**Kick-off: feed motor for machine tools**

Builders of lathes and machining centres need a brushless servo motor that turns a ball screw through a clamping coupling, or a belt. Axes are horizontal. The machine holds the axis itself when the current is off.

**Ratings**
- 3.8 kW at 2,000 rpm and 22 N m at stall, both continuous, without a fan, in 40 °C air
- 200 V inverter, 19 A continuous and 57 A for a few seconds, set up for eight poles; 60 N m wanted at 57 A
- The structure holds 66 N m, 4,400 N across the middle of the shaft end and 1,300 N along it, toward the motor

**Fits**
- Pilot 114.3 +0/-0.025 mm, 3.2 mm high; four M12 screws on a 200 mm circle
- Plain shaft 35 +0.01/0 mm, 70 mm usable, ending 79 mm before the mounting face
- Existing cables: MIL-DTL-5015 plugs, 22-22 with four contacts for power, 20-29 with 17 for feedback, both on one side
- Serial position feedback at 5 V, at least 50,000 counts a turn, which also reports an overheated winding

**Limits**
- 350 mm behind the mounting face; 195 mm square, except 135 mm from the axis on the connector side
- 32 kg
- IP65 with both plugs on; cutting oil may stand against the shaft side

**Business**
- 20,000 a year
- Factory cost of €350, material and labour

We are a mid-sized motor maker with presses, winding, machining and electronics assembly. Regional suppliers offer sand, gravity, pressure and investment casting, forging, extrusion, sheet-metal work, plastics and rubber moulding, sintering, cold forming, heat treatment, plating and painting.

**Design reasoning**

**Torque first, then the iron**

At 2,000 rpm, or 209 rad/s, 3.8 kW is 18.1 N m, so the stall rating of 22 N m sizes the winding. With 19 A available I need 1.16 N m per ampere and aim for 1.18. The back EMF between lines is then 1.18 x 209.4 / √3 = 143 V at full speed, which leaves the 200 V inverter some voltage in hand.

The mounting circle puts the M12 holes 70.7 mm from both centre lines. A 174 mm square flange leaves 16 mm from hole centre to edge, so I make the body no wider. The core is an octagon, 172 mm across flats. A round core of that width would have to take its tie bolts in the 11.5 mm of iron behind the slots, where a 6.6 mm hole leaves about 2.5 mm on each side. The octagon's corners take them on a radius of 86.5 mm and leave 8.7 mm of iron inside them.

I leave out a casing. A 6 mm aluminium sleeve would fit the 195 mm limit, but it adds about 1.4 kg and a joint between the hot iron and the air. The painted core is the outer wall, 148 mm long between two brackets. The price is that varnish, paint and sealant must keep coolant out of the stack.

The rotor measures 108.6 mm over its poles in a 110 mm bore. At 22 N m the shear in the gap is 22 / (2π x 0.0543² x 0.148) = 8 kPa, which is within reach of ferrite. Rare-earth magnets would shorten the motor, but their price per kilogram is many times higher, and the €350 aim settles it for ferrite. On the surface, one magnet face would feed each 42.6 mm pole pitch at best. Set like spokes, two 24 mm faces feed each pole. Surface magnets would need some 19 mm more core for the same flux, plus curved blocks and a bandage. So sixteen plain blocks of 73.7 x 24 x 14 mm stand between eight laminated poles.

**Holding the poles**

Each pole hangs on a 7.93 mm rod between two 8 mm end plates. With its share of magnets it weighs about 0.74 kg at a radius near 40 mm, which pulls with 0.74 x 0.04 x 209² = 1.3 kN. Over the full 148 mm the rod would see 1,300 x 148 / 8 / 49 = 490 MPa, too much for bright C45. A 2 mm middle disc halves the span and brings this to about 120 MPa. Plates and disc are stainless 304, because magnetic steel would short the flux.

The plates are shrunk on stepped seats of 42 and 40 mm, so each slides tight only over its own seat. The fit is 0.06 mm; heat and bore tolerance leave about 0.02 mm at a rise of 100 K. I estimate 200 N m of grip for both plates, before the holes' weakening, against 66 N m. Keys back it up.

**The winding and its heat**

There are 36 slots. Each phase has twelve coils of seven turns, each turn five 1 mm strands: 3.93 mm², or 4.8 A/mm² at 19 A. A phase weighs 1.3 kg, so its wire is 37 m long and has about 0.24 Ω hot. The stall loss is 3 x 19² x 0.24 = 260 W. Much of that must leave through the flange into the machine, so the temperature needs a test. A thermostat between two coil ends opens at 140 °C. The slot insulation is drawn as plain polyester film, commonly rated to 130 °C; before release it must become film faced with aramid paper.

Core sheets are 0.5 mm electrical steel, stamped and interlocked in the die into four 37 mm packs. At 20,000 motors a year this saves stacking and welding by hand. Grooved pins locate pack to pack and both brackets.

**A side load ahead of the flange**

The 4,400 N acts 63.5 mm ahead of the front bearing's centre, and the bearings stand 224.5 mm apart. The rear one carries 4,400 x 63.5 / 224.5 = 1,245 N and the front one 5,645 N. I choose a 6308 in front; a 6208 on the same shaft would have less than half its life. Bending peaks at the 39.4 mm grinding relief behind that bearing: 267 N m / 6,010 mm³ = 44 MPa. The 37.5 mm circlip groove ahead of the bearing sees the same, 229 N m / 5,180 mm³. C45 yields at about 300 MPa, but fatigue at these notches is still to be worked out. Torsion at 66 N m adds 8 MPa in the 35 mm end.

The front bearing also takes the thrust. A push toward the motor goes through the circlip and bearing into a steel retainer with four M4 screws, 325 N each; in class 8.8 they yield at about 5.6 kN. The rear 6206 floats in its seat against a 120 N wave spring, so heat can lengthen the shaft.

The rear reaction bends the front joint with 1,245 N x 198 mm = 247 N m. Four M6 tie bolts at 6 kN each keep the joint closed up to roughly 24 kN x 42 mm = 1,000 N m. Friction in the joint also carries the 66 N m: 24 kN x 0.1 x 84 mm = 200 N m. More preload would crush the aluminium under the heads.

**Brackets and the closed rear**

Both brackets are die-cast in A380 and then turned; the volume pays for the dies. Iron would weigh 2.6 times as much, about 3 kg more, and use up the 32 kg. With the draft, the walls on the flats grow from just under 4 mm at the joints to over 5 mm at the floors, and ears and corner bosses are cored to keep sections even. The die also forms chamfers round the flange face deep enough to survive facing.

The power leads are soldered to the receptacle just outside its pad, and must then be laid inside the bracket, clear of the rotor. I therefore leave a 112 mm opening in the rear wall, dress the leads through it, and close it with the holder of the rear bearing. The leads are too short to sag onto the rotor between their soldered ends. Earth goes to a bare seat in the bracket.

**Reading the angle**

A disc straight on the motor shaft saves two bearings, but its optics need a 0.3 mm gap, and the core's length alone varies by ±0.3 mm. So the encoder has its own spindle in two 6800 bearings, driven by a small cross-slot coupling with 0.8 mm of float at each tongue. The disc has 2,048 lines; dividing each by 32 gives 65,536 counts. Flat, tongues and keys time it to the magnets, and slots in the base trim the rest.

Its connectors are rated to 105 °C, and I expect the frame to reach that. A 4 mm ring of glass-filled PPS under the encoder, with laminate washers under its screws, should hold it near 95 °C. A moulded PBT cap covers it and carries the feedback receptacle; seven wires run there with slack to lift the cap. The thermostat's two wires pass a slit grommet and plug into the encoder, which reports them on the serial link.

**Putting it together**

The rotor, with retainer and bearings on, goes into the open front bracket, where the retainer's pegs find their notches and the screws enter from the flange side. The stator comes down over the rotor on guide posts against the magnets' pull. Then follow rear bracket, tie bolts, power receptacle, holder, encoder and cap. In service, cap, encoder and holder come off with four screws each and expose the rear bearing. The shaft seal comes out from the front. The front bearing needs the whole motor apart.

**Check against the brief**

- 22 N m at 19 A: to be tested; 22.4 N m if the winding gives the 1.18 N m per ampere I aim for. 3.8 kW: likewise, at 15.4 A. Continuous running at 40 °C without a fan: to be tested.
- 60 N m at 57 A: to be tested. Without saturation it would be 67 N m. The ferrite's resistance to demagnetising when cold belongs to the same test.
- Eight poles: met. 200 V: to be tested; the back EMF of 143 V leaves room, but the winding's drop under load is still to be measured.
- 66 N m, 4,400 N and 1,300 N: shrink fits, retainer screws and core joint hold them by the sums above; the shaft's fatigue sum is missing, and the ribbed floor of the cast front bracket is to be tested.
- Pilot 114.3 x 3.2 mm, M12 holes on 200 mm, shaft 35 x 70 mm ending at 79 mm, connectors 22-22 and 20-29 on one side: met in nominal size. The pilot's +0/-0.025 mm must go on the drawing.
- Counts: 65,536 against 50,000 by design. Overheating report and 5 V serial link: wired. The board's circuit isn't in the model yet; it must be drawn and tested for all three.
- Length behind the face: met, 314 of 350 mm. Section: met, 174 of 195 mm. Connector side: met, 119.8 of 135 mm.
- Mass: met, 29 of 32 kg.
- IP65: to be tested, above all the bare core and its joints. The shaft seal's spring side faces the oil.
- €350: not costed; that must be done before release. Ferrite, plain magnet blocks, no casing, and die-cast and interlocked parts serve it.
- 20,000 a year: the castings, stampings and mouldings are chosen for it; winding and assembly times have yet to show it.

Weak spots that stay open: with the full side load at 2,000 rpm the front bearing, rated about 41 kN, lasts only (41 / 5.645)³ = 383 million turns, or 3,200 hours. Coupled ball screws load it far less; for belts, the buyer must be asked what pull and hours to expect, and a stronger bearing may follow. The encoder has only about 10 K in hand, by estimate; if the heat test finds less, barrier or connectors must change. Without current the shaft turns freely, so a vertical axis needs a brake elsewhere.

design.py (build123d, millimetres) builds the pieces and their assembly, and ends with product, the parts list, where each made piece names the folder of its shop programs. Its other words: bodies: what moves as one, the first standing still; joins: how the copies of a body hold; joints: a tree, each at 0 in the pose drawn; cables: drawn only; order: each copy with the way it comes from, and how far; show: about six seconds of the product at work; stands: false if it is held, hung or bolted down; mounted: what a wall, door or bench holds; part_of: the larger machine; in_place: wound, tied or threaded where it sits; carries: the load of its use; yearly: how many are made in a year; spec: the ratings, loads, sizes and flows of such a product; drives: what moves each axis; tools: tool points with their payload. Part 1 of 3:

FILE: design.py
"""AC servo motor: 3.8 kW, 22 N m, 2000 rpm, eight poles, with a serial optical encoder.

Each piece has the motor's axis as its Z. Stations along the motor count from the flange face to the rear;
the receptacles face +Y, and angles count from +X."""

import functools
import math

from build123d import *


# Body
BODY = 172  # across the flats of the core
SHELL = 172.6  # across the flats of the brackets, where their dies part
CORNER_R = 3
FRONT_L, CORE_L, REAR_L, CAP_L = 46, 148, 68, 51
CORNER_CIRCLE = 86.5  # radius on which tie bolts and cap screws stand
TIE_ANGLES = [22.5 + 90 * k for k in range(4)]
CAP_ANGLES = [67.5 + 90 * k for k in range(4)]
DIAGONALS = [45 + 90 * k for k in range(4)]
EDGE_BREAK = 0.3  # on the cut edges of flange and shaft that a hand meets
GASKET, GASKET_SET = 1, 0.8  # under the receptacles: as cut, and as squeezed
FOAM, FOAM_SET = 1.5, 1  # under the cap, likewise
CORE_Z = FRONT_L
REAR_Z = CORE_Z + CORE_L
BACK_Z = REAR_Z + REAR_L
CAP_Z = BACK_Z + FOAM_SET

# Die castings
STOCK = 0.5  # on machined faces
OUTER_DRAFT, INNER_DRAFT, SHORT_DRAFT = 0.7, 1.5, 3
ROOM = 164  # across the inner flats of both brackets
CORNER_BOSS_R, DOWEL_BOSS_R = 5.2, 3.8
DOWEL_D, DOWEL_L, DOWEL_CIRCLE, DOWEL_ANGLES = 4, 16, 88, CAP_ANGLES[::2]  # ISO 8740: the ridges bite into both sides, centre without play and carry the earth
CLEARANCE = {3: 3.4, 4: 4.5, 5: 5.5, 6: 6.6}  # ISO 273 medium
PITCH = {3: 0.5, 4: 0.7, 5: 0.8, 6: 1}

# Front bracket
FLANGE, FLANGE_T, FLANGE_PARTING, FLANGE_STEP = 174, 7, 3.5, 0.3
MOUNT_CIRCLE, MOUNT_HOLE = 100, 13.5  # PCD 200, for M12
EAR_R, EAR_T, BLEND = 15.5, 17.5, 2
EAR_WALL, EAR_CORE_L, EAR_CORE_Z = 3, 11, 11  # cored from the flange face
BOSS_CORE_R, BOSS_CORE_Z = 2.2, 23  # likewise, in the corner bosses
CORNER_RECESS, FLANGE_RIM = 3, 3.5  # in the corners of the flange face
PILOT_D, PILOT_H = 114.3, 3.2  # machine-tool motor pilot of 4.5 in
FLOOR_Z = 4.5
HUB_R, HUB_BOSS_R, HUB_CORE_L, RIB_T, RIB_TOP = 49.5, 4.5, 13, 3.5, 15
RECESS_R, RECESS_Z = (35.5, 54.6), 0.5  # ring-shaped recess in the pilot
SEAL_D, SEAL_OD, SEAL_W, SEAL_Z = 40, 62, 7, -2.7  # DIN 3760 AS, its spring side toward the machine's oil
SEAL_LIP_D, SEAL_LIP_Z, SHOULDER_D = 56, 5.8, 82
FRONT_BEARING, FRONT_BEARING_Z = (40, 90, 23), 8  # 6308
RETAINER_Z = FRONT_BEARING_Z + FRONT_BEARING[2]
HUB_Z = RETAINER_Z - 0.2  # the retainer bears on the outer ring
RETAINER_D, RETAINER_BORE, RETAINER_T, RETAINER_CIRCLE = 109, 76, 4, 50
RETAINER_SEAT_D, RETAINER_SEAT_Z, RETAINER_LEAD = 8, 2.2, 0.4  # spot faces, and the lead-in of the threads
PEG_D, PEG_H, PEG_ANGLES, NOTCH_W = 5.6, 1.6, (0, 90, 180, 270), 6  # the pegs centre the retainer on the bearing and clock it in the hub
PEG_CIRCLE, NOTCH_Z = (FRONT_BEARING[1] + PEG_D) / 2 + 0.2, RETAINER_Z - PEG_H - 0.3
TIE_L, TIE_THREAD, TIE_ROLLED, TIE_SHANK = 210, 17, 24, 5.35  # M6, the shank at the pitch diameter
TIE_HEAD, TIE_KEY = (10, 6), (5, 3.3)  # head and hexagon socket as ISO 4762

# Rear bracket, from its joint face
REAR_PARTING = 47  # also the floor of the tie bolts' pockets and the middle of the power receptacle
POCKET_R = 7
TIE_SEAT_D, TIE_SEAT_Z = 10.5, REAR_PARTING - 0.3  # bare spot faces: the bolts earth the front bracket
REAR_WALL, TIE_CORE_L = 4.5, 22
POWER_PAD, POWER_PAD_Y, POWER_PAD_Z = 43, 97, (24.5, 67.5)
POWER_WINDOW, POWER_BOSS_R, POWER_RELIEF = (35.5, 33), 3, 1
OPENING_D, COLLAR_L = 112, 10  # the rotor passes here
HOLDER_CIRCLE, REAR_BOSS_R, REAR_BOSS_L, CAP_SCREW_BOSS = 62, 5, 12, (4.4, 17.5)
HOLDER_ANGLES = (45, 135, 215, 315)  # one is offset, so that the holder fits one way only
EARTH_AT, EARTH_BOSS_R, EARTH_SEAT_D, EARTH_TURN = (36, 62), 4.3, 10, 200  # the boss is spot-faced and left bare
TERMINAL_T, TERMINAL_NECK, TERMINAL_BARREL, TERMINAL_END = 0.8, 7, 4.4, 13
CAP_THREAD, PAD_THREAD = 12, 8

# Stator
PACKS, SEAM = 4, 0.2  # the end sheet of each pack stands back, and shows as a seam
SHEET_T = 0.5
LOCK_D, LOCK_H, LOCK_TIGHT, LOCK_CIRCLE = 3, 0.25, 0.02, 80  # half-sheared pegs lock each sheet into the next, bare metal on metal
BORE_D, SLOTS, TOOTH_W = 110, 36, 4.2
SLOT_MOUTH, SLOT_TOP, SLOT_FLOOR = 2.5, 56.2, 74.5
LINER_T, LINER_PLAY, LINER_CUFF = 0.25, 0.02, 3
WEDGE_T, LAP = 0.3, 2.5  # film of wedge and separator, and the lap of their legs over the liner
COIL_SPAN, LAYER_SPLIT = 4, 65.9
PAPER_T, PAPER_Z, SLEEVE_T = 0.18, 1, 0.35  # phase paper between the layers of the coil ends, and sleeves on the links
COIL_STRAIGHT, COIL_SLANT, COIL_NOSE, COIL_FLARE = 4, 15, 7, 1.2
COIL_END = COIL_STRAIGHT + COIL_SLANT + COIL_NOSE
NOSE_Z = COIL_END - COIL_NOSE / 2
PHASE_COILS = {"U": (0, 1, 5), "V": (3, 4, 8), "W": (2, 6, 7)}  # of each nine; the one that stands alone is connected in reverse
FIRST_NOSE = 95  # angle of the first coil's nose
JUMPER_R, JUMPER_D = {"U": 62, "W": 66, "V": 70}, 3
JUMPER_Z = CORE_L + COIL_END + 2
LEAD_Z = JUMPER_Z + 2
STAR_ANGLE, STAR_D, STAR_L = FIRST_NOSE - 7, 4.5, 13
THERMOSTAT, THERMOSTAT_R, THERMOSTAT_ANGLE = (15, 3.2, 7), 59, 270  # between two noses
BAND_W, BAND_T = 6, 0.3
# Each pack is stacked to its height under the press, by a sheet more or less, and the four are matched to 148 +-0.3
PACK_L = CORE_L / PACKS
PACK_SHEETS = round(PACK_L / SHEET_T) - 1  # under the end sheet
SLOT_PITCH = 360 / SLOTS
FIRST_SLOT = FIRST_NOSE - COIL_SPAN * SLOT_PITCH / 2
SLOT_CENTRE = (SLOT_FLOOR + TOOTH_W / 2) / (1 + math.sin(math.radians(SLOT_PITCH / 2)))  # of the round floor
LINER_TOP, LINER_L = SLOT_TOP + 0.05, CORE_L + 2 * LINER_CUFF
COIL_INSET, CHANNEL_INSET = LINER_T + 0.05, LINER_PLAY + LINER_T + 0.01
NOSE_OUT = SLOT_FLOOR - COIL_INSET + COIL_FLARE

# Rotor
POLES, AIR_GAP = 8, 0.7
MAGNET_T, MAGNET_H, MAGNET_IN, RESIN = 14, 24, 26, 0.05  # like poles face each other across a sector
MAGNET_L = CORE_L / 2 - 0.3  # the end plates are pressed home on the steel poles, not on the ferrite
HOOK, HOOK_T = 1.5, 1.5
POLE_LOCK_D, POLE_LOCKS = 2, [(33, 0), (50, 0)]
ROD_D, ROD_SEAT, ROD_HOLE, ROD_CIRCLE, ROD_OUT, ROD_CHAMFER = 7.93, 7.9, 8, 42, 1, 0.6
PLATE_D, PLATE_T, PLATE_CHAMFER = 102, 8, 0.5
FRONT_BORE, MIDDLE_D, REAR_BORE = 42, 41, 40  # H6 in the plates; the shaft is stepped, so each plate slides on its own seat only
SHRINK = 0.06  # 0.02 at least is left at a rise of 100 K, and grips with over twice the peak torque
DISC_D, DISC_T, DISC_PLAY = 107, 2, 0.2
SECTION_L = (CORE_L - DISC_T) / 2
POLE_SHEETS = round(SECTION_L / SHEET_T) - 1  # under the end sheet
ROD_L = CORE_L + 2 * (PLATE_T + ROD_OUT)
POLE_ANGLES = [360 / POLES * k for k in range(POLES)]
MAGNET_ANGLES = [a + 180 / POLES for a in POLE_ANGLES]

# Shaft
SHAFT_D, SHAFT_END, SHAFT_L = 35, -79, 70  # 35 +0.01/0
NOSE_D, TRACK_Z, ROOT_R = 38, -4, 1  # lead-in for the seal
COLLAR_D, NECK_D, TAIL_D = 49, 36, 14
TIGHT, SMALL_TIGHT = 0.01, 0.005  # k5 bearing seats
RELIEF_W, CORE_RELIEF_W, RELIEF_H = 1.85, 1.1, 0.3
REAR_BEARING, REAR_BEARING_Z = (30, 62, 16), 236  # 6206
KEY_W, KEY_H, KEY_L, KEYSEAT_DEPTH, KEYWAY_DEPTH, KEY_ANGLE = 12, 8, 32, 5, 3.3, 90  # DIN 6885
CLIP_PLAY = 0.1
PACK_PLAY = 1  # between the rear end plate and its circlip, for the length of pole packs and plates
PLATE_Z, PACK_END = CORE_Z - PLATE_T, REAR_Z + PLATE_T + PACK_PLAY
# floor, and centres of both ends, of each keyseat; the rear key has a square end at the circlip
KEYSEATS = [(FRONT_BORE / 2 - KEYSEAT_DEPTH, PLATE_Z, PLATE_Z + KEY_L - KEY_W),
            (REAR_BORE / 2 - KEYSEAT_DEPTH, PACK_END - CLIP_PLAY - KEY_L + KEY_W / 2, PACK_END - CLIP_PLAY)]
MIDDLE_Z, SEAT_LEAD = (CORE_Z + 2.5, REAR_Z - 1.5), 2
NECK_Z = PACK_END + 8
JOURNAL_END = REAR_BEARING_Z + REAR_BEARING[2] + 1
TAIL_END, TONGUE_W, TONGUE_L, TONGUE_LEAD = 260, 4.5, 6, 0.6
CENTRE_D = (6, 3)  # centre holes, front and rear
# DIN 471 and wave springs as sold
BIG_CLIP = dict(t=1.75, lug=6, b=4.4, hole=2.5, wide=5, groove=37.5, gap=5.6)
SMALL_CLIP = dict(t=1, lug=3.3, b=1.8, hole=1.5, wide=3, groove=9.6, gap=2.4)
BALL = 0.28  # a bearing's balls, as a part of outside less bore
BIG_WAVE = dict(outer=61.6, inner=52.3, t=0.7, high=2.8)  # free height 5.5, 120 N
SMALL_WAVE = dict(outer=18.6, inner=15.3, t=0.25, high=1)  # 25 N

# Bearing holder, from the underside of its flange
HOLDER_D, HOLDER_T, HOLDER_WEB = 136, 5, 3
SPIGOT_D, SPIGOT_L, SPIGOT_BORE = OPENING_D - 0.08, 9, 102  # f7 in H7
ORING, ORING_Z, ORING_GROOVE = (108, 2), -4.5, (108.8, 2.65)
HOLDER_HUB_D, HOLDER_HUB_Z, HOLDER_WALL, HOLDER_HOLE = 71, -27, 3.5, 22
SPRING_FLOOR = REAR_BEARING_Z + REAR_BEARING[2] + BIG_WAVE["high"] - BACK_Z
REGISTER_D, REGISTER_L, ENCODER_CIRCLE = 60, 3.5, 43
ENCODER_ANGLES = (45, 120, 225, 315)  # one is offset, so that the encoder fits one way only
GROMMET_AT, GROMMET_HOLE, GROMMET_D, GROMMET_LIP, THERMOSTAT_LEAD = (0, -43.3), 10, 12, 1.8, 1.2  # the hole passes the thermostat's plug

# Heat barrier, from the holder's face: with it the encoder stays near 95 C when the frame has 105 C
BARRIER_T, BARRIER_WALL, BARRIER_FLOOR, BARRIER_SPIGOT_L, BARRIER_PLAY = 4, 3, 1.3, 2.5, 0.08  # spigot and register are machined
BARRIER_EAR_W, BARRIER_PEG, BARRIER_PEG_CIRCLE, BARRIER_PEG_HOLE = 10, (2.8, 2), 38, (3, 3)  # diameter and length

# Encoder, from its mounting face
BARRIER_Z = BACK_Z + HOLDER_T
ENCODER_Z = BARRIER_Z + BARRIER_T
COUPLING_D, COUPLING_BORE, COUPLING_L = 14, 6, 2 * TONGUE_L + 2
COUPLING_PLAY = 0.8  # at each tongue, for the length of core and brackets
COUPLING_TIGHT, COUPLING_DRAFT, COUPLING_LEAD = 0.12, 0.55, 0.4  # tight at the floor: the slots pinch the tongues, so that there is no backlash
COUPLING_Z = TAIL_END - TONGUE_L + COUPLING_PLAY
BASE_R, BASE_T, BASE_FLOOR, BASE_EAR_R, BASE_SWING = 36, 5, 2, 5.5, 8
BASE_SPIGOT_D, BASE_SPIGOT_L, BASE_SPIGOT_BORE = REGISTER_D - 0.04, 2.5, 53
SMALL_BEARING, SMALL_BEARING_Z, BASE_HUB_D, BASE_LIP = (10, 19, 5), 1, 25, (17.25, -0.5)  # 6800
SMALL_SEAT_D = SMALL_BEARING[1] + 0.02  # both outer rings are bonded in it while the wave spring holds them apart
SPINDLE_SHIM = (10.05, 13, SMALL_WAVE["high"])  # between the inner rings: it stops the press and sets the disc's gap
SECOND_BEARING_Z = SMALL_BEARING_Z + SMALL_BEARING[2] + SPINDLE_SHIM[2]
BASE_HUB_Z = SECOND_BEARING_Z + SMALL_BEARING[2]
SPINDLE_TIP = COUPLING_Z + COUPLING_L + COUPLING_PLAY - TONGUE_L - ENCODER_Z
CODE_D, CODE_BORE, CODE_T, CODE_Z, TRACK_R = 48, 12, 1, 16, 19.5
CODE_HUB_D, CODE_HUB_Z, CODE_HUB_TOP, CODE_HUB_BORE = 19.5, CODE_Z - 2.5, CODE_Z + 2, 8
CODE_FLAT = 3.3  # from the axis; the index lies over this flat, and so is timed to tongue, keys and magnets
SPINDLE_COLLAR_D, SPINDLE_PILOT_D = 12.5, CODE_HUB_BORE + 0.015  # p5 in H6, with retaining compound
LAMP_D, LAMP_L, LAMP_BOSS, LAMP_NOTCH = 9, 7, (15.4, 17, 4), 4
RETICLE, RETICLE_T, RETICLE_GAP = (11, 13, 2), 1, 0.3  # sides and corner radius
NEST, NEST_DEPTH = (RETICLE[0] + 0.04, RETICLE[1] + 0.04, RETICLE[2] - 0.2), 0.6  # the reticle is bonded against two of its sides
LAMP_TOP = CODE_Z - RETICLE_GAP - RETICLE_T
POST_CIRCLE, POST_R, POST_ANGLES, POST_THREAD = 28, 3.2, (60, 180, 300), 7
BOARD_D, BOARD_HOLE, BOARD_T, BOARD_Z, BOARD_SCREW_HOLE = 64, 15, 1.6, 20, 3.2
LAMP_PADS = [(29.5, -1.27), (29.5, 1.27)]
HEADERS = {"Harness": (7, (-18, 0), 90), "Thermostat": (2, (0, -25), 0)}  # ways, place, turn
WAY_PITCH, HEADER_W, HEADER_H, PLUG_H, PLUG_TIGHT = 2, 3.65, 6, 8, 0.04  # Molex Micro-Latch
COVER_BORE, COVER_WALL, COVER_H, LUG_CIRCLE, LUG_R = 66, 1.6, 21.2, 39.5, 4.5  # low, so that fingers can grip the plugs
LUG_ANGLES = (0, 180)

# Cap, from the face of its lip
CAP_FLATS, CAP_DRAFT = 155, 1
CAP_WALL = 3
LIP_ROOT_R = CAP_WALL / 2  # between wall and lip
LIP_T, CAP_BOSS_R, CAP_BOSS_H = 4.5, 5.2, 7
LIMITER_D, LIMITER_BORE = 7, 5.4  # steel sleeves that take the screws' force off the plastic and the foam
FLUTE_R, FLUTE_BLEND, CAP_EDGE_R = 8, 5.5, 2
GUSSET_PITCH, GUSSET_T, GUSSET_H = 16, 1.8, 3
FEEDBACK_Z, FEEDBACK_PAD, FEEDBACK_PAD_Y = 26, 40, 85
CAP_POCKETS, CAP_POCKET_W, CAP_POCKET_L = (-11, 0, 11), 9, 2.6
FEEDBACK_WINDOW, INSERT_D, INSERT_L = (33, 33), 4, 6
GASKET_BORE = 148

# Receptacles, MIL-DTL-5015 box mounting: size 22 with 1 3/8-18 UNEF, size 20 with 1 1/4-18 UNEF
POWER = dict(flange=41.3, holes=31.8, thread=34.9, nose=33, bore=30.4, back=29, gasket=43, pin=3.6, ring=(6.6, 8))
FEEDBACK = dict(flange=38.1, holes=29.4, thread=31.8, nose=29.4, bore=27, back=26, gasket=39, pin=1.6)
RECEPTACLE_T, RECEPTACLE_HOLE, BARREL_L, INSERT_FACE, PIN_TIP = 3, 3.1, 19, 7, 19
BACK_L, CUP_L, BACK_WALL = 9, 5, 1.5
COLLAR_Z, COLLAR_H = (0.5, 2.5), 0.5  # collars that hold insulator and pins
POWER_PINS = [(5, -5), (-5, -5), (-5, 5), (5, 5)]  # U, V, W, earth
PIN_RINGS = [(8.6, 12, 15), (4.2, 5, 90)]  # feedback pins: radius, count, first angle

# Washers: bore, outside, thickness
CAP_WASHER = (5.1, 9.2, 1.2)  # DIN 127 B
EARTH_WASHER = (4.1, 7.6, 0.9)  # DIN 127 B
ENCODER_WASHER = (4.3, 9, 1.5)  # glass laminate, so that the screws pass little heat
SEALING_WASHER = (4.5, 7, 1)

# Rating plate
LABEL, LABEL_Z, LABEL_T = 50, 165, 0.2
FILM, FILM_Z, FILM_T = (64, 60), 164, 0.1

LOW = (Align.CENTER, Align.CENTER, Align.MIN)
HIGH = (Align.CENTER, Align.CENTER, Align.MAX)


def polar(radius, angle):
    return radius * math.cos(math.radians(angle)), radius * math.sin(math.radians(angle))


def ring_of(radius, angles, z=0):
    return [(*polar(radius, a), z) for a in angles]


def square_of(pitch):
    return [(x * pitch / 2, y * pitch / 2) for x, y in ((1, 1), (-1, 1), (-1, -1), (1, -1))]


def lean(length, angle):
    return length * math.tan(math.radians(angle))


def facing_y(y, z):
    """A plane on the receptacles' side; its own y points to the motor's front."""
    return Plane(origin=(0, y, z), x_dir=(1, 0, 0), z_dir=(0, 1, 0))


def profile(corners, plane=Plane.XY):
    """A face through corners (x, y) or (x, y, radius)."""
    with BuildSketch(plane) as face:
        with BuildLine():
            Polyline(*[c[:2] for c in corners], close=True)
        make_face()
        for x, y, radius in (c for c in corners if len(c) == 3):
            fillet(face.vertices().sort_by_distance((x, y, 0))[0], radius)
    return face.sketch


def section(*corners):
    """The half section (radius, z) of a round piece."""
    return profile(corners, Plane.XZ)


def drafted(sketch, start, end, angle):
    """A sketch drawn from z = start to z = end; it narrows by the draft angle."""
    with BuildPart() as prism:
        extrude(sketch, abs(end - start), taper=angle)
    return (prism.part if end > start else prism.part.mirror(Plane.XY)).moved(Pos(0, 0, start))


def boss(radius, root, tip, angle=SHORT_DRAFT):
    """A drafted round boss, with this radius at its tip."""
    with BuildPart() as cone:
        revolve(section((0, root), (radius + lean(abs(tip - root), angle), root), (radius, tip), (0, tip)), Axis.Z)
    return cone.part


def cored_lead(drill, mouth, depth):
    """The tapered hole that a casting has where this drill follows."""
    draft = max(57 / 6 / math.sqrt(abs(depth)), 1.5)
    return boss(drill / 2 - 0.15 - lean(abs(depth), draft), mouth, mouth + depth, draft)


def drill_depth(d, thread):
    return thread + 3 * PITCH[d]


def drilled_hole(d, depth):
    """A blind hole down from z = 0, with the drill's point below it."""
    with BuildPart() as hole:
        revolve(section((0, 0), (d / 2, 0), (d / 2, -depth), (0, -depth - lean(d / 2, 20))), Axis.Z)
    return hole.part


def blind_hole(d, depth, core, core_depth):
    """A tapped or reamed hole down from z = 0, with the drilled hole below it."""
    with BuildPart() as hole:
        add(drilled_hole(core, core_depth))
        Cylinder(d / 2, depth, align=HIGH)
    return hole.part


def tapped_hole(d, thread):
    return blind_hole(d, thread, d - PITCH[d], drill_depth(d, thread))


def dowel_hole():
    return blind_hole(DOWEL_D, DOWEL_L / 2, DOWEL_D - 0.2, DOWEL_L / 2 + 1)


def octagon(flats, corner=CORNER_R):
    with BuildSketch() as outline:
        RegularPolygon(flats / 2, 8, major_radius=False, rotation=22.5)
        fillet(outline.vertices(), corner)
    return outline.sketch


def rectangle(width, height, corner):
    with BuildSketch() as outline:
        RectangleRounded(width, height, corner)
    return outline.sketch


def bracket_room(mouth, floor):
    """The hollow of a bracket, with a boss left for each tie bolt and dowel."""
    with BuildSketch() as outline:
        RegularPolygon(ROOM / 2, 8, major_radius=False, rotation=22.5)
        with Locations(*ring_of(CORNER_CIRCLE, TIE_ANGLES)):
            Circle(CORNER_BOSS_R, mode=Mode.SUBTRACT)
        with Locations(*ring_of(DOWEL_CIRCLE, DOWEL_ANGLES)):
            Circle(DOWEL_BOSS_R, mode=Mode.SUBTRACT)
        fillet(outline.vertices(), 5)
    with BuildPart() as room:
        add(drafted(outline.sketch, mouth, floor, INNER_DRAFT))
        fillet(room.edges().group_by(Axis.Z)[0 if floor < mouth else -1], 1.5)
    return room.part


def flange_ear():
    with BuildSketch() as outline:
        with Locations((MOUNT_CIRCLE - 15, 0)):
            SlotCenterToCenter(30, 2 * EAR_R)
    with BuildPart() as ear:
        add(drafted(outline.sketch, FLANGE_PARTING, EAR_T, 2))
        fillet(ear.edges().group_by(Axis.Z)[-1], 1.5)
    return ear.part


def corner_cores():
    """What is cored out of a corner of the flange, from its face: a recess round the bolt's boss, and a crescent in the root of the ear."""
    tip, near = (FLANGE / 2 - FLANGE_RIM) * math.sqrt(2), ROOM / 2 + EAR_WALL
    with BuildPart() as bolt_boss:
        add(boss(MOUNT_HOLE / 2 + EAR_WALL, EAR_CORE_Z + 1, -1))
        chamfer(bolt_boss.edges().group_by(Axis.Z)[0], 1 + EDGE_BREAK)
    with BuildPart() as cores:
        add(drafted(profile([(near, near - tip, 2), (tip, 0, (tip - MOUNT_CIRCLE) / math.sqrt(2)), (near, tip - near, 2)]), -STOCK, CORNER_RECESS, SHORT_DRAFT))
        with Locations((near + EAR_CORE_L / 2, 0)):
            add(drafted(rectangle(EAR_CORE_L, 2 * (EAR_R - EAR_WALL), 1.8), -STOCK, EAR_CORE_Z, SHORT_DRAFT))
        with Locations((MOUNT_CIRCLE, 0)):
            add(bolt_boss.part, mode=Mode.SUBTRACT)
    return cores.part


@functools.cache
def front_casting():
    top, hub_top = FRONT_L + STOCK, HUB_Z + STOCK
    corner, behind = FLANGE / 2 - MOUNT_CIRCLE / math.sqrt(2), FLANGE - 2 * FLANGE_STEP
    with BuildPart() as casting:
        add(drafted(octagon(SHELL), FLANGE_PARTING, top, OUTER_DRAFT))
        with PolarLocations(0, 4, 45):
            add(flange_ear())
        fillet(casting.edges(Select.NEW).filter_by(lambda e: e.center().Z > FLANGE_PARTING + 0.1), BLEND)
        with Locations((0, 0, FLANGE_PARTING)):
            Cylinder(FLANGE, FLANGE_T - FLANGE_PARTING, align=LOW)
        fillet(casting.edges().filter_by(lambda e: abs(e.center().Z - FLANGE_T) < 0.01 and e.length < FLANGE), 1.5)
        add(drafted(rectangle(behind, behind, corner - FLANGE_STEP), FLANGE_PARTING, top + 1, OUTER_DRAFT), mode=Mode.INTERSECT)
        add(drafted(rectangle(FLANGE, FLANGE, corner), FLANGE_PARTING, -STOCK, SHORT_DRAFT))
        add(boss(PILOT_D / 2 + STOCK, 0, -PILOT_H - STOCK))
        add(bracket_room(top, FLOOR_Z), mode=Mode.SUBTRACT)
        # bearing hub, its screw bosses, and ribs that pass under the coil ends
        revolve(section((0, FLOOR_Z - 1), (HUB_R + 3, FLOOR_Z - 1), (HUB_R + 3, FLOOR_Z), (HUB_R + 0.7, FLOOR_Z, 1.5), (HUB_R, hub_top), (0, hub_top)), Axis.Z)
        with Locations(*ring_of(RETAINER_CIRCLE, DIAGONALS)):
            add(boss(HUB_BOSS_R, FLOOR_Z - 1, hub_top, INNER_DRAFT))
        with PolarLocations((HUB_R + ROOM / 2) / 2, 8):
            add(drafted(rectangle(ROOM / 2 - HUB_R + 3, RIB_T + 0.6, 1), FLOOR_Z - 1, RIB_TOP, SHORT_DRAFT))
        # cored bores
        seat, seal, lip = FRONT_BEARING[1] / 2 - STOCK, SEAL_OD / 2 - STOCK, SEAL_LIP_D / 2
        seal_floor, face = SEAL_Z + SEAL_W - STOCK, -PILOT_H - STOCK
        revolve(section((0, face), (seal, face), (seal - 0.3, seal_floor), (lip, seal_floor), (lip + 0.1, SEAL_LIP_Z), (SHOULDER_D / 2 - 0.2, SEAL_LIP_Z, 1),
                        (SHOULDER_D / 2, FRONT_BEARING_Z + STOCK), (seat - 0.5, FRONT_BEARING_Z + STOCK), (seat, hub_top), (0, hub_top)), Axis.Z, mode=Mode.SUBTRACT)
        revolve(section((RECESS_R[0], face), (RECESS_R[0] + 0.5, RECESS_Z, 1.5), (RECESS_R[1] - 0.5, RECESS_Z, 1.5), (RECESS_R[1], face)), Axis.Z, mode=Mode.SUBTRACT)
        with Locations(*ring_of(MOUNT_CIRCLE, DIAGONALS)):
            add(boss(MOUNT_HOLE / 2 - 0.7, EAR_T, EAR_T / 2, 2.5), mode=Mode.SUBTRACT)
            add(boss(MOUNT_HOLE / 2 - 0.7, -STOCK, EAR_T / 2, 2.5), mode=Mode.SUBTRACT)
        with Locations(*ring_of(CORNER_CIRCLE, TIE_ANGLES), *ring_of(DOWEL_CIRCLE, DOWEL_ANGLES)):
            add(boss(BOSS_CORE_R, -STOCK, BOSS_CORE_Z, 2.2), mode=Mode.SUBTRACT)
        with Locations(*ring_of(CORNER_CIRCLE, TIE_ANGLES)):
            add(cored_lead(6 - PITCH[6], top, -17), mode=Mode.SUBTRACT)
        with Locations(*ring_of(RETAINER_CIRCLE, DIAGONALS)):
            add(cored_lead(CLEARANCE[4], RECESS_Z, HUB_CORE_L), mode=Mode.SUBTRACT)
            add(cored_lead(CLEARANCE[4], hub_top, -HUB_CORE_L), mode=Mode.SUBTRACT)
        with PolarLocations(0, 4, DIAGONALS[0]):
            add(corner_cores(), mode=Mode.SUBTRACT)
        # cast chamfers round the flange face, its recesses and the pilot's recess: facing leaves these edges broken
        flange_face = casting.faces().filter_by(Plane.XY).group_by(Axis.Z)[1].sort_by(SortBy.AREA)[-1]
        flange_edges = flange_face.edges().filter_by(lambda e: e.center().length > PILOT_D / 2 + 2)
        recess_edges = casting.edges().group_by(Axis.Z)[0].sort_by(SortBy.RADIUS)[1:3]
        chamfer(flange_edges + recess_edges, STOCK + EDGE_BREAK)
    return casting.part


def make_front_bracket():
    seat, seal, pilot = FRONT_BEARING[1] / 2, SEAL_OD / 2, PILOT_D / 2
    with BuildPart() as bracket:
        add(front_casting())
        split(bisect_by=Plane.XY.offset(FRONT_L), keep=Keep.BOTTOM)
        # hub face and bearing seat, H7
        revolve(section((0, FRONT_BEARING_Z), (seat, FRONT_BEARING_Z), (seat, HUB_Z - 0.5), (seat + 0.5, HUB_Z), (60, HUB_Z), (60, HUB_Z + 2), (0, HUB_Z + 2)), Axis.Z, mode=Mode.SUBTRACT)
        # seal bore, H8, pilot and flange face
        revolve(section((0, SEAL_Z + SEAL_W), (seal, SEAL_Z + SEAL_W), (seal, 1 - PILOT_H), (seal + 0.4, -PILOT_H), (pilot - 0.5, -PILOT_H), (pilot, 0.5 - PILOT_H),
                        (pilot, 0), (FLANGE, 0), (FLANGE, -10), (0, -10)), Axis.Z, mode=Mode.SUBTRACT)
        with Locations(*[Rot(0, 0, a) * Pos(PEG_CIRCLE, 0, NOTCH_Z) for a in PEG_ANGLES]):
            Box(2 * NOTCH_W, NOTCH_W, PEG_H + 1, align=LOW, mode=Mode.SUBTRACT)
        with Locations(*ring_of(MOUNT_CIRCLE, DIAGONALS)):
            Hole(MOUNT_HOLE / 2)
        chamfer(bracket.edges(Select.LAST).filter_by(GeomType.CIRCLE), EDGE_BREAK)
        with Locations(*ring_of(RETAINER_CIRCLE, DIAGONALS, RETAINER_SEAT_Z)):
            Hole(CLEARANCE[4] / 2)
            Cylinder(RETAINER_SEAT_D / 2, 10, align=HIGH, mode=Mode.SUBTRACT)
        with Locations(*ring_of(CORNER_CIRCLE, TIE_ANGLES, FRONT_L)):
            add(tapped_hole(6, TIE_THREAD), mode=Mode.SUBTRACT)
        with Locations(*ring_of(DOWEL_CIRCLE, DOWEL_ANGLES, FRONT_L)):
            add(dowel_hole(), mode=Mode.SUBTRACT)
    return bracket.part


def bolt_pocket():
    """The scoop at a corner of the rear bracket; its sides stand square to the two flats."""
    half = 180 / 8
    tip, reach = -POCKET_R / math.sin(math.radians(half)), 15
    outline = profile([(tip, 0, POCKET_R), (reach, -lean(reach - tip, half)), (reach, lean(reach - tip, half))])
    return drafted(outline, REAR_L + STOCK, REAR_PARTING, INNER_DRAFT)


def power_pad(high):
    """The pad of the power receptacle, which a slide forms, with the blend at its foot."""
    with BuildPart() as pad:
        Box(2 * POWER_PAD, 2 * POWER_PAD, 1, align=HIGH)
        add(drafted(rectangle(POWER_PAD + 0.8, POWER_PAD_Z[1] - POWER_PAD_Z[0] + 0.8, 4), 0, high, 1.8))
        fillet(pad.edges().filter_by(lambda e: abs(e.center().Z) < 0.01 and e.length < POWER_PAD), BLEND + 0.5)
        split(bisect_by=Plane.XY.offset(0.03), keep=Keep.TOP)
    return pad.part


@functools.cache
def rear_casting():
    top, floor = REAR_L + STOCK, REAR_L - REAR_WALL
    with BuildPart() as casting:
        add(drafted(octagon(SHELL), REAR_PARTING, -STOCK, OUTER_DRAFT))
        add(drafted(octagon(SHELL), REAR_PARTING, top, 1.2))
        with Locations(facing_y(SHELL / 2 - 0.6, sum(POWER_PAD_Z) / 2)):
            add(power_pad(POWER_PAD_Y + STOCK - SHELL / 2 + 0.6))
        split(bisect_by=Plane.XY.offset(top), keep=Keep.BOTTOM)
        with PolarLocations(CORNER_CIRCLE, 4, TIE_ANGLES[0]):
            add(bolt_pocket(), mode=Mode.SUBTRACT)
        add(rear_room(), mode=Mode.SUBTRACT)
        revolve(section((0, floor - 10), (OPENING_D / 2 - STOCK - 0.6, floor - 10), (OPENING_D / 2 - STOCK, top), (0, top)), Axis.Z, mode=Mode.SUBTRACT)
        with Locations(facing_y(POWER_PAD_Y + STOCK, REAR_PARTING)):
            add(power_core(), mode=Mode.SUBTRACT)
        with Locations(*ring_of(CORNER_CIRCLE, TIE_ANGLES)):
            add(cored_lead(CLEARANCE[6], -STOCK, TIE_CORE_L), mode=Mode.SUBTRACT)
            add(cored_lead(CLEARANCE[6], REAR_PARTING, -TIE_CORE_L), mode=Mode.SUBTRACT)
        with Locations(*ring_of(CORNER_CIRCLE, CAP_ANGLES), *ring_of(HOLDER_CIRCLE, HOLDER_ANGLES)):
            add(cored_lead(5 - PITCH[5], top, -12), mode=Mode.SUBTRACT)
    return casting.part


def pad_window(size, holes, boss_r):
    """The opening behind a receptacle, with a boss left for each screw."""
    with BuildSketch() as window:
        Rectangle(*size)
        with Locations(*square_of(holes)):
            Circle(boss_r, mode=Mode.SUBTRACT)
        fillet(window.vertices(), 2)
    return window.sketch


def power_core():
    return drafted(pad_window(POWER_WINDOW, POWER["holes"], POWER_BOSS_R), 0, -17.5, 2.3)


@functools.cache
def rear_room():
    floor, collar = REAR_L - REAR_WALL, OPENING_D / 2 + 4
    with BuildPart() as room:
        add(bracket_room(-STOCK, floor))
        with Locations((0, ROOM / 2 + POWER_RELIEF - 5)):
            add(drafted(rectangle(POWER_PAD + 6, 10, 4), -STOCK, floor, 1.2))  # the wall is thinner behind the pad
        with Locations(*ring_of(CORNER_CIRCLE, TIE_ANGLES)):
            add(boss(POCKET_R + 3.5, floor + 1, REAR_PARTING - REAR_WALL, 2), mode=Mode.SUBTRACT)
        revolve(section((0, floor + 1), (collar + 3, floor + 1), (collar + 3, floor), (collar + 0.3, floor, 1.5), (collar, REAR_L - COLLAR_L), (0, REAR_L - COLLAR_L)), Axis.Z, mode=Mode.SUBTRACT)
        with Locations(*ring_of(HOLDER_CIRCLE, HOLDER_ANGLES)):
            add(boss(REAR_BOSS_R, floor + 1, REAR_L - REAR_BOSS_L), mode=Mode.SUBTRACT)
        with Locations(*ring_of(CORNER_CIRCLE, CAP_ANGLES)):
            add(boss(CAP_SCREW_BOSS[0], floor + 1, REAR_L - CAP_SCREW_BOSS[1], 2.3), mode=Mode.SUBTRACT)
        with Locations(EARTH_AT):
            add(boss(EARTH_BOSS_R, floor + 1, REAR_L - REAR_BOSS_L - STOCK), mode=Mode.SUBTRACT)
    return room.part


def make_rear_bracket():
    bore = OPENING_D / 2
    with BuildPart() as bracket:
        add(rear_casting())
        split(bisect_by=Plane.XY, keep=Keep.TOP)
        split(bisect_by=Plane.XY.offset(REAR_L), keep=Keep.BOTTOM)
        split(bisect_by=facing_y(POWER_PAD_Y, 0), keep=Keep.BOTTOM)
        # seat of the holder, H7, with a lead-in for the O-ring
        revolve(section((0, 40), (bore, 40), (bore, REAR_L - 1.5), (bore + 0.6, REAR_L), (0, REAR_L)), Axis.Z, mode=Mode.SUBTRACT)
        with Locations(*ring_of(CORNER_CIRCLE, TIE_ANGLES, TIE_SEAT_Z)):
            Cylinder(CLEARANCE[6] / 2, REAR_L, align=HIGH, mode=Mode.SUBTRACT)
            Cylinder(TIE_SEAT_D / 2, 1, align=LOW, mode=Mode.SUBTRACT)
        with Locations(*[Location(p, (180, 0, 0)) for p in ring_of(DOWEL_CIRCLE, DOWEL_ANGLES)]):
            add(dowel_hole(), mode=Mode.SUBTRACT)
        with Locations(*ring_of(CORNER_CIRCLE, CAP_ANGLES, REAR_L)):
            add(tapped_hole(5, CAP_THREAD), mode=Mode.SUBTRACT)
        with Locations(*ring_of(HOLDER_CIRCLE, HOLDER_ANGLES)):
            Hole(5 / 2)
        with Locations((*EARTH_AT, REAR_L - REAR_BOSS_L)):
            Cylinder(EARTH_SEAT_D / 2, 2 * STOCK, align=HIGH, mode=Mode.SUBTRACT)
            Cylinder(4 / 2, REAR_BOSS_L, align=LOW, mode=Mode.SUBTRACT)
        with Locations(facing_y(POWER_PAD_Y, REAR_PARTING)):
            with Locations(*square_of(POWER["holes"])):
                add(tapped_hole(3, PAD_THREAD), mode=Mode.SUBTRACT)
    return bracket.part


def slot_half(radius, inset=0):
    """Half the width of a slot between its parallel-sided teeth."""
    return lean(radius, SLOT_PITCH / 2) - (TOOTH_W / 2 + inset) / math.cos(math.radians(SLOT_PITCH / 2))


def slot_shape(top, inset=0):
    """A pear-shaped slot from this radius outward, less a lining of this thickness."""
    x, y = polar(SLOT_FLOOR - SLOT_CENTRE - inset, 90 + SLOT_PITCH / 2)
    left, right, half = (SLOT_CENTRE + x, y), (SLOT_CENTRE + x, -y), slot_half(top, inset)
    with BuildSketch() as shape:
        with BuildLine():
            Polyline(left, (top, half), (top, -half), right)
            ThreePointArc(right, (SLOT_FLOOR - inset, 0), left)
        make_face()
    return shape.sketch


def stator_slot():
    with BuildSketch() as slot:
        add(slot_shape(SLOT_TOP))
        with Locations((SLOT_TOP, 0)):
            Rectangle(SLOT_TOP - BORE_D / 2 + 1.5, SLOT_MOUTH, align=(Align.MAX, Align.CENTER))
    return slot.sketch


def interlocked(outline, d, places):
    """A sheet with a peg half-sheared up at each place, and a pit under it for the peg of the sheet below."""
    with BuildPart() as sheet:
        extrude(outline, SHEET_T, dir=(0, 0, 1))
        with Locations(*places):
            Cylinder(d / 2, LOCK_H, align=LOW, mode=Mode.SUBTRACT)
            with Locations((0, 0, SHEET_T)):
                Cylinder((d + LOCK_TIGHT) / 2, LOCK_H, align=LOW)
    return sheet.part


def pierced(outline, d, places):
    """The sheet that ends a pack: it has holes for the last pegs, and none of its own."""
    with BuildPart() as sheet:
        extrude(outline, SHEET_T, dir=(0, 0, 1))
        with Locations(*places):
            Hole(d / 2)
    return sheet.part


def stator_outline(flats):
    with BuildSketch() as outline:
        add(octagon(flats))
        Circle(BORE_D / 2, mode=Mode.SUBTRACT)
        with PolarLocations(0, SLOTS, FIRST_SLOT):
            add(stator_slot(), mode=Mode.SUBTRACT)
        with Locations(*ring_of(CORNER_CIRCLE, TIE_ANGLES)):
            Circle(CLEARANCE[6] / 2, mode=Mode.SUBTRACT)
        with Locations(*ring_of(DOWEL_CIRCLE, CAP_ANGLES)):
            Circle(DOWEL_D / 2, mode=Mode.SUBTRACT)
    return outline.sketch


def make_stator_sheet():
    return interlocked(stator_outline(BODY), LOCK_D, ring_of(LOCK_CIRCLE, DIAGONALS))


def make_stator_end_sheet():
    return pierced(stator_outline(BODY - 2 * SEAM), LOCK_D, ring_of(LOCK_CIRCLE, DIAGONALS))


def make_slot_liner():
    with BuildPart() as liner:
        with BuildSketch():
            add(slot_shape(LINER_TOP, LINER_PLAY))
            add(slot_shape(LINER_TOP - 1, LINER_PLAY + LINER_T), mode=Mode.SUBTRACT)
        extrude(amount=LINER_L)
    return liner.part


def both_flanks(half):
    """A face across a slot, from the corners of one flank."""
    return profile([(x, -y, *r) for x, y, *r in half] + half[::-1])


def channel_hollow(start):
    """The inside of a U of film, a little past the tips of its legs."""
    floor, mouth, inset = start + WEDGE_T, start + WEDGE_T + LAP + 1, CHANNEL_INSET + WEDGE_T
    return both_flanks([(floor, slot_half(floor, inset), WEDGE_T), (mouth, slot_half(mouth, inset))])


def slot_channel(start):
    """A U of film across a slot at this radius; its legs point outward and lap the liner."""
    tip = start + WEDGE_T + LAP
    with BuildPart() as channel:
        with BuildSketch():
            add(both_flanks([(start, slot_half(start, CHANNEL_INSET), 2 * WEDGE_T), (tip, slot_half(tip, CHANNEL_INSET))]))
            add(channel_hollow(start), mode=Mode.SUBTRACT)
        extrude(amount=LINER_L, dir=(0, 0, 1))
    return channel.part


def make_slot_wedge():
    return slot_channel(SLOT_TOP)


def make_layer_separator():
    return slot_channel(LAYER_SPLIT)


def bundle(top, floor):
    """The section of a bundle of wires between two radii of a slot."""
    return both_flanks([(radius, slot_half(radius, COIL_INSET), 0.8) for radius in (top, floor)])


def capped_flank(top):
    """The flank of a bundle where it lies between the legs of a channel, and widens past them."""
    tip = top + LAP
    return [(top, slot_half(top, COIL_INSET + WEDGE_T), 0.4), (tip, slot_half(tip, COIL_INSET + WEDGE_T)), (tip + 0.6, slot_half(tip + 0.6, COIL_INSET))]


@functools.cache
def coil():
    """A diamond coil with its noses at angle 0: one side in the floor of a slot, the other under the wedge four slots on."""
    half_span = COIL_SPAN * SLOT_PITCH / 2
    top, floor = SLOT_TOP + WEDGE_T + 0.03, LAYER_SPLIT - PAPER_T - 0.15
    upper = both_flanks([*capped_flank(top), (floor, slot_half(floor, COIL_INSET), 0.8)])
    flank = capped_flank(LAYER_SPLIT + WEDGE_T + 0.03)
    with BuildSketch() as lower:
        add(both_flanks(flank))
        add(slot_shape(flank[-1][0], COIL_INSET))
    layers = ((lower.face(), -half_span), (upper.face(), half_span))
    straight = CORE_L / 2 + COIL_STRAIGHT
    with BuildPart() as half:
        for side, angle in layers:
            extrude(side.moved(Rot(0, 0, angle)), straight, dir=(0, 0, 1))
            loft([side.moved(Rot(0, 0, angle * (1 - f)) * Pos(COIL_FLARE * f, 0, straight + COIL_SLANT * f)) for f in (0, 0.5, 1)])
        with BuildPart() as nose:
            with BuildSketch(Plane.XY.offset(straight + COIL_SLANT)):
                with Locations((COIL_FLARE, 0)):
                    add(bundle(top, SLOT_FLOOR - COIL_INSET))
            extrude(amount=COIL_NOSE)
            fillet(nose.edges().group_by(Axis.Z)[-1], 0.6)
        mirror(about=Plane.XY)
    return half.part.moved(Pos(0, 0, CORE_L / 2))


def nose_angles(phase):
    return [FIRST_NOSE + SLOT_PITCH * k for k in range(SLOTS) if k % 9 in PHASE_COILS[phase]]


def make_winding(phase):
    """Twelve coils in series, each of seven turns of five 1 mm strands, from the lead's tail round to the star point."""
    angles, radius = nose_angles(phase), JUMPER_R[phase]
    with BuildPart() as winding:
        with BuildSketch(Plane.XZ.rotated((0, 0, angles[0] - 1.8))):
            with Locations((radius, JUMPER_Z)):
                Circle(JUMPER_D / 2)
        revolve(axis=Axis.Z, revolution_arc=360 + STAR_ANGLE - angles[0] + 1.8)
        with Locations(*ring_of(radius, angles[1:], JUMPER_Z)):
            Cylinder(JUMPER_D / 2 - 0.4, 3, align=HIGH)
        with Locations((*polar(radius, angles[0]), LEAD_Z)):
            Cylinder(JUMPER_D / 2 - 0.4, LEAD_Z - JUMPER_Z + 3, align=HIGH)
        with Locations(*[Rot(0, 0, a) for a in angles]):
            add(coil(), clean=False)
    return winding.part


def make_winding_u():
    return make_winding("U")


def make_winding_v():
    return make_winding("V")


def make_winding_w():
    return make_winding("W")


def link_sleeve(phase):
    """Glass sleeving over the links from coil to coil."""
    angles, radius = nose_angles(phase), JUMPER_R[phase]
    start, end = angles[0] + 2, 360 + STAR_ANGLE - 2.6
    with BuildPart() as sleeve:
        with BuildSketch(Plane.XZ.rotated((0, 0, start))):
            with Locations((radius, JUMPER_Z)):
                Circle(JUMPER_D / 2 + SLEEVE_T)
                Circle(JUMPER_D / 2 + 0.03, mode=Mode.SUBTRACT)
        revolve(axis=Axis.Z, revolution_arc=end - start)
        with Locations(*ring_of(radius, angles[1:], JUMPER_Z)):
            Cylinder(JUMPER_D / 2 - 0.3, 3, align=HIGH, mode=Mode.SUBTRACT)
    return sleeve.part


def make_link_sleeve_u():
    return link_sleeve("U")


def make_link_sleeve_v():
    return link_sleeve("V")


def make_link_sleeve_w():
    return link_sleeve("W")


def make_phase_paper():
    """A band between the two layers of a coil end, where the phases cross; it laps the cuffs of the separators."""
    radius, slant = LAYER_SPLIT - 0.02, COIL_SLANT - 0.2
    outside = [(radius, PAPER_Z), (radius, COIL_STRAIGHT), (radius + COIL_FLARE * slant / COIL_SLANT, COIL_STRAIGHT + slant)]
    with BuildPart() as paper:
        revolve(section(*outside, *[(r - PAPER_T, z) for r, z in outside[::-1]]), Axis.Z)
    return paper.part


def make_star_splice():
    """A crimp band over the three inner ends, which enter from -y."""
    with BuildPart() as splice:
        with BuildSketch(Plane.XZ.offset(-1.5)):
            SlotOverall(STAR_L, STAR_D - 0.7)
        extrude(amount=4)
        for radius in JUMPER_R.values():
            with BuildSketch(Plane.XZ):
                with Locations((radius - JUMPER_R["W"], 0)):
                    Circle(JUMPER_D / 2 + 0.02)
            revolve(axis=Axis((-JUMPER_R["W"], 0, 0), (0, 0, -1)), revolution_arc=5, mode=Mode.SUBTRACT)
    return splice.part


def make_thermostat():
    with BuildPart() as capsule:
        Box(*THERMOSTAT, align=(Align.MIN, Align.MIN, Align.CENTER))
        fillet(capsule.edges().filter_by(Axis.X), 0.8)
    return capsule.part


def make_lacing_band():
    """Glass tape, drawn tight from nose to nose."""
    with BuildPart() as band:
        with BuildSketch():
            RegularPolygon(NOSE_OUT + BAND_T, SLOTS, major_radius=False, rotation=FIRST_NOSE + SLOT_PITCH / 2)
            RegularPolygon(NOSE_OUT, SLOTS, major_radius=False, rotation=FIRST_NOSE + SLOT_PITCH / 2, mode=Mode.SUBTRACT)
        extrude(amount=BAND_W / 2, both=True)
    return band.part


def pole_corners():
    """Half a pole, from the inner hook along the magnet to the outer hook."""
    side, low, high = MAGNET_T / 2 + RESIN, MAGNET_IN - RESIN, MAGNET_IN + MAGNET_H + RESIN
    along = [(low - HOOK_T, side - HOOK), (low, side - HOOK), (low, side), (high, side), (high, side - HOOK), (high + HOOK_T, side - HOOK)]
    return [tuple(Vector(u, -v).rotate(Axis.Z, 180 / POLES))[:2] for u, v in along]


def pole_outline():
    half = pole_corners()
    other = [(x, -y) for x, y in half]
    with BuildSketch() as outline:
        with BuildLine():
            Polyline(*other)
            ThreePointArc(other[-1], (BORE_D / 2 - AIR_GAP, 0), half[-1])  # the bulge shapes the flux to a sine
            Polyline(*half[::-1])
            ThreePointArc(half[0], (math.hypot(*half[0]), 0), other[0])
        make_face()
        with Locations((ROD_CIRCLE, 0)):
            Circle(ROD_HOLE / 2, mode=Mode.SUBTRACT)
    return outline.sketch


def make_pole_sheet():
    return interlocked(pole_outline(), POLE_LOCK_D, POLE_LOCKS)


def make_pole_end_sheet():
    return pierced(pole_outline(), POLE_LOCK_D, POLE_LOCKS)


def make_magnet():
    with BuildPart() as magnet:
        Box(MAGNET_H, MAGNET_T, MAGNET_L, align=(Align.MIN, Align.CENTER, Align.MIN))
        chamfer(magnet.edges(), 0.4)
    return magnet.part


def make_rotor_rod():
    with BuildPart() as rod:
        Cylinder(ROD_D / 2, ROD_L, align=LOW)
        chamfer(rod.edges().filter_by(GeomType.CIRCLE), ROD_CHAMFER)
    return rod.part

def rotor_plate(bore):
    with BuildPart() as plate:
        Cylinder(PLATE_D / 2, PLATE_T, align=LOW)
        Hole(bore / 2)
        chamfer(plate.edges().filter_by(GeomType.CIRCLE).filter_by(lambda e: e.radius < PLATE_D / 2 - 1), PLATE_CHAMFER)
        with Locations(*ring_of(ROD_CIRCLE, POLE_ANGLES)):
            Hole(ROD_SEAT / 2)
        Box(bore / 2 + KEYWAY_DEPTH, KEY_W, PLATE_T, align=(Align.MIN, Align.CENTER, Align.MIN), mode=Mode.SUBTRACT)
    return plate.part


def make_end_plate():
    return rotor_plate(FRONT_BORE)


def make_rear_end_plate():
    return rotor_plate(REAR_BORE)


def make_middle_disc():
    with BuildPart() as disc:
        with BuildSketch():
            Circle(DISC_D / 2)
            Circle((MIDDLE_D + DISC_PLAY) / 2, mode=Mode.SUBTRACT)
            RectangleRounded(REAR_BORE / 2 + KEYWAY_DEPTH, KEY_W + 3 * DISC_PLAY, 1, align=(Align.MIN, Align.CENTER), mode=Mode.SUBTRACT)  # passes over the rear key
            with PolarLocations(MAGNET_IN + MAGNET_H / 2, POLES, MAGNET_ANGLES[0]):
                RectangleRounded(MAGNET_H + DISC_PLAY, MAGNET_T + DISC_PLAY, 0.8, mode=Mode.SUBTRACT)
            with PolarLocations(ROD_CIRCLE, POLES):
                Circle(ROD_HOLE / 2, mode=Mode.SUBTRACT)
        extrude(amount=DISC_T)
    return disc.part


def key_seat(floor, start, stop):
    """The floor of a keyseat, at the centre of its front end; its x points to the rear."""
    return facing_y(floor, start).location * Rot(0, 0, -90)


def make_key(square_end=False):
    with BuildPart() as key:
        with BuildSketch():
            with Locations(((KEY_L - KEY_W) / 2, 0)):
                SlotOverall(KEY_L, KEY_W)
            if square_end:
                Rectangle(KEY_L - KEY_W / 2, KEY_W, align=(Align.MIN, Align.CENTER))
        extrude(amount=KEY_H)
        chamfer(key.edges().group_by(Axis.Z)[0] + key.edges().group_by(Axis.Z)[-1], 0.5)
    return key.part


def cut_tongue(diameter):
    """What the mill takes from both sides of a tongue that stands on z = 0, with a lead-in at its tip."""
    flank = TONGUE_W / 2
    side = profile([(flank, 0), (diameter, 0), (diameter, TONGUE_L), (flank - TONGUE_LEAD, TONGUE_L), (flank, TONGUE_L - TONGUE_LEAD)], Plane.YZ)
    with BuildPart() as waste:
        extrude(side, diameter, both=True)
        mirror(about=Plane.XZ)
    return waste.part


def make_shaft():
    end, front, rear = SHAFT_D / 2, (FRONT_BEARING[0] + TIGHT) / 2, (REAR_BEARING[0] + TIGHT) / 2
    collar, middle, neck, tail = COLLAR_D / 2, MIDDLE_D / 2, NECK_D / 2, TAIL_D / 2
    first, second, root = (FRONT_BORE + SHRINK) / 2, (REAR_BORE + SHRINK) / 2, SHAFT_END + SHAFT_L
    with BuildPart() as shaft:
        revolve(section((0, SHAFT_END + lean(CENTRE_D[0] / 2, 60)), (CENTRE_D[0] / 2, SHAFT_END), (end - 1, SHAFT_END), (end, SHAFT_END + 1),
                        (end, root + ROOT_R, ROOT_R), (NOSE_D / 2 - EDGE_BREAK, root + ROOT_R), (NOSE_D / 2, root + ROOT_R + EDGE_BREAK), (front, TRACK_Z),
                        (front, RETAINER_Z), (collar, RETAINER_Z), (collar, PLATE_Z),
                        (first, PLATE_Z), (first, MIDDLE_Z[0] - SEAT_LEAD), (middle, MIDDLE_Z[0]), (middle, MIDDLE_Z[1]), (second, MIDDLE_Z[1]),
                        (second, NECK_Z - SEAT_LEAD), (second - 0.5, NECK_Z), (neck, NECK_Z, ROOT_R), (neck, REAR_BEARING_Z), (rear, REAR_BEARING_Z),
                        (rear, JOURNAL_END - 1), (rear - 0.5, JOURNAL_END), (tail, JOURNAL_END, ROOT_R), (tail, TAIL_END - 0.5), (tail - 0.5, TAIL_END),
                        (CENTRE_D[1] / 2, TAIL_END), (0, TAIL_END - lean(CENTRE_D[1] / 2, 60))), Axis.Z)
        # circlip grooves to DIN 471, and grinding reliefs
        grooves = [(BIG_CLIP["groove"] / 2, FRONT_BEARING_Z - BIG_CLIP["t"] - CLIP_PLAY, FRONT_BEARING_Z), (front - RELIEF_H, RETAINER_Z - RELIEF_W, RETAINER_Z),
                   (first - RELIEF_H, PLATE_Z, PLATE_Z + CORE_RELIEF_W), (second - RELIEF_H, MIDDLE_Z[1], MIDDLE_Z[1] + CORE_RELIEF_W),
                   (BIG_CLIP["groove"] / 2, PACK_END, PACK_END + BIG_CLIP["t"] + CLIP_PLAY), (rear - RELIEF_H, REAR_BEARING_Z, REAR_BEARING_Z + RELIEF_W)]
        for floor, start, stop in grooves:
            revolve(section((floor, start), (floor + 3, start), (floor + 3, stop), (floor, stop)), Axis.Z, mode=Mode.SUBTRACT)
        with Locations((0, 0, TAIL_END - TONGUE_L)):
            add(cut_tongue(TAIL_D), mode=Mode.SUBTRACT)
        for floor, start, stop in KEYSEATS:
            with BuildSketch(Plane(key_seat(floor, start, stop))):
                with Locations(((stop - start) / 2, 0)):
                    SlotCenterToCenter(stop - start, KEY_W)
            extrude(amount=2 * KEY_H, mode=Mode.SUBTRACT)
    return shaft.part


def make_bearing_retainer():
    with BuildPart() as retainer:
        Cylinder(RETAINER_D / 2, RETAINER_T, align=LOW)
        Hole(RETAINER_BORE / 2)
        with Locations(*ring_of(RETAINER_CIRCLE, DIAGONALS)):
            Hole(4 / 2)
            Cone(4 / 2 + RETAINER_LEAD, 4 / 2, RETAINER_LEAD, align=LOW, mode=Mode.SUBTRACT)
        with Locations(*ring_of(PEG_CIRCLE, PEG_ANGLES)):
            Cylinder(PEG_D / 2, PEG_H, align=HIGH)
            with Locations((0, 0, RETAINER_T)):
                Cylinder(PEG_D / 2, PEG_H, align=HIGH, mode=Mode.SUBTRACT)  # half-sheared
    return retainer.part


@functools.cache
def holder_casting():
    top, web, hub, rim = HOLDER_T + STOCK, HOLDER_T - HOLDER_WEB, HOLDER_HUB_D / 2, SPIGOT_BORE / 2
    seat, register, spigot = REAR_BEARING[1] / 2 - STOCK, REGISTER_D / 2 - STOCK, SPIGOT_D / 2 + STOCK
    floor, back = SPRING_FLOOR - STOCK, SPRING_FLOOR + HOLDER_WALL
    with BuildPart() as casting:
        revolve(section((HOLDER_HOLE / 2, floor), (seat - 0.5, floor), (seat, HOLDER_HUB_Z - STOCK), (hub - 0.4, HOLDER_HUB_Z - STOCK), (hub + 0.3, web, 1.2),
                        (rim, web, 1.2), (rim + 0.6, -SPIGOT_L - STOCK), (spigot, -SPIGOT_L - STOCK), (spigot + 0.3, -STOCK), (HOLDER_D / 2 + STOCK + 0.2, -STOCK),
                        (HOLDER_D / 2 + STOCK, top), (register, top), (register - 0.5, back, 1.5), (HOLDER_HOLE / 2 + 0.3, back)), Axis.Z)
        with Locations(*[Rot(0, 0, a) * Pos(ENCODER_CIRCLE + 0.4, 0) for a in ENCODER_ANGLES]):
            add(drafted(rectangle(rim - hub + 4, RIB_T + 0.6, 1), web + 1, 2 - SPIGOT_L, SHORT_DRAFT))
        with Locations(*ring_of(ENCODER_CIRCLE, ENCODER_ANGLES)):
            add(boss(4, web + 1, 1.5 - SPIGOT_L))
    return casting.part


def make_bearing_holder():
    seat, register, spigot, hub = REAR_BEARING[1] / 2, REGISTER_D / 2, SPIGOT_D / 2, HOLDER_HUB_D / 2
    groove, low, high = ORING_GROOVE[0] / 2, ORING_Z - ORING_GROOVE[1] / 2, ORING_Z + ORING_GROOVE[1] / 2
    with BuildPart() as holder:
        add(holder_casting())
        # all that the lathe leaves: the seat is H7, so that the outer ring floats
        revolve(section((0, SPRING_FLOOR), (seat, SPRING_FLOOR), (seat, HOLDER_HUB_Z + 0.8), (seat + 0.8, HOLDER_HUB_Z), (hub + 5, HOLDER_HUB_Z), (hub + 5, -SPIGOT_L),
                        (spigot - 0.6, -SPIGOT_L), (spigot, 0.6 - SPIGOT_L), (spigot, low), (groove, low), (groove, high), (spigot, high), (spigot, 0), (HOLDER_D / 2, 0),
                        (HOLDER_D / 2, HOLDER_T), (register + 0.5, HOLDER_T), (register, HOLDER_T - 0.5), (register, HOLDER_T - REGISTER_L), (0, HOLDER_T - REGISTER_L)), Axis.Z, mode=Mode.INTERSECT)
        with Locations(*ring_of(HOLDER_CIRCLE, HOLDER_ANGLES)):
            Hole(CLEARANCE[5] / 2)
        with Locations(*ring_of(ENCODER_CIRCLE, ENCODER_ANGLES)):
            Hole(4 / 2)
        with Locations(GROMMET_AT):
            Hole(GROMMET_HOLE / 2)
        with Locations(*ring_of(BARRIER_PEG_CIRCLE, ENCODER_ANGLES[:1], HOLDER_T)):
            add(drilled_hole(*BARRIER_PEG_HOLE), mode=Mode.SUBTRACT)
    return holder.part
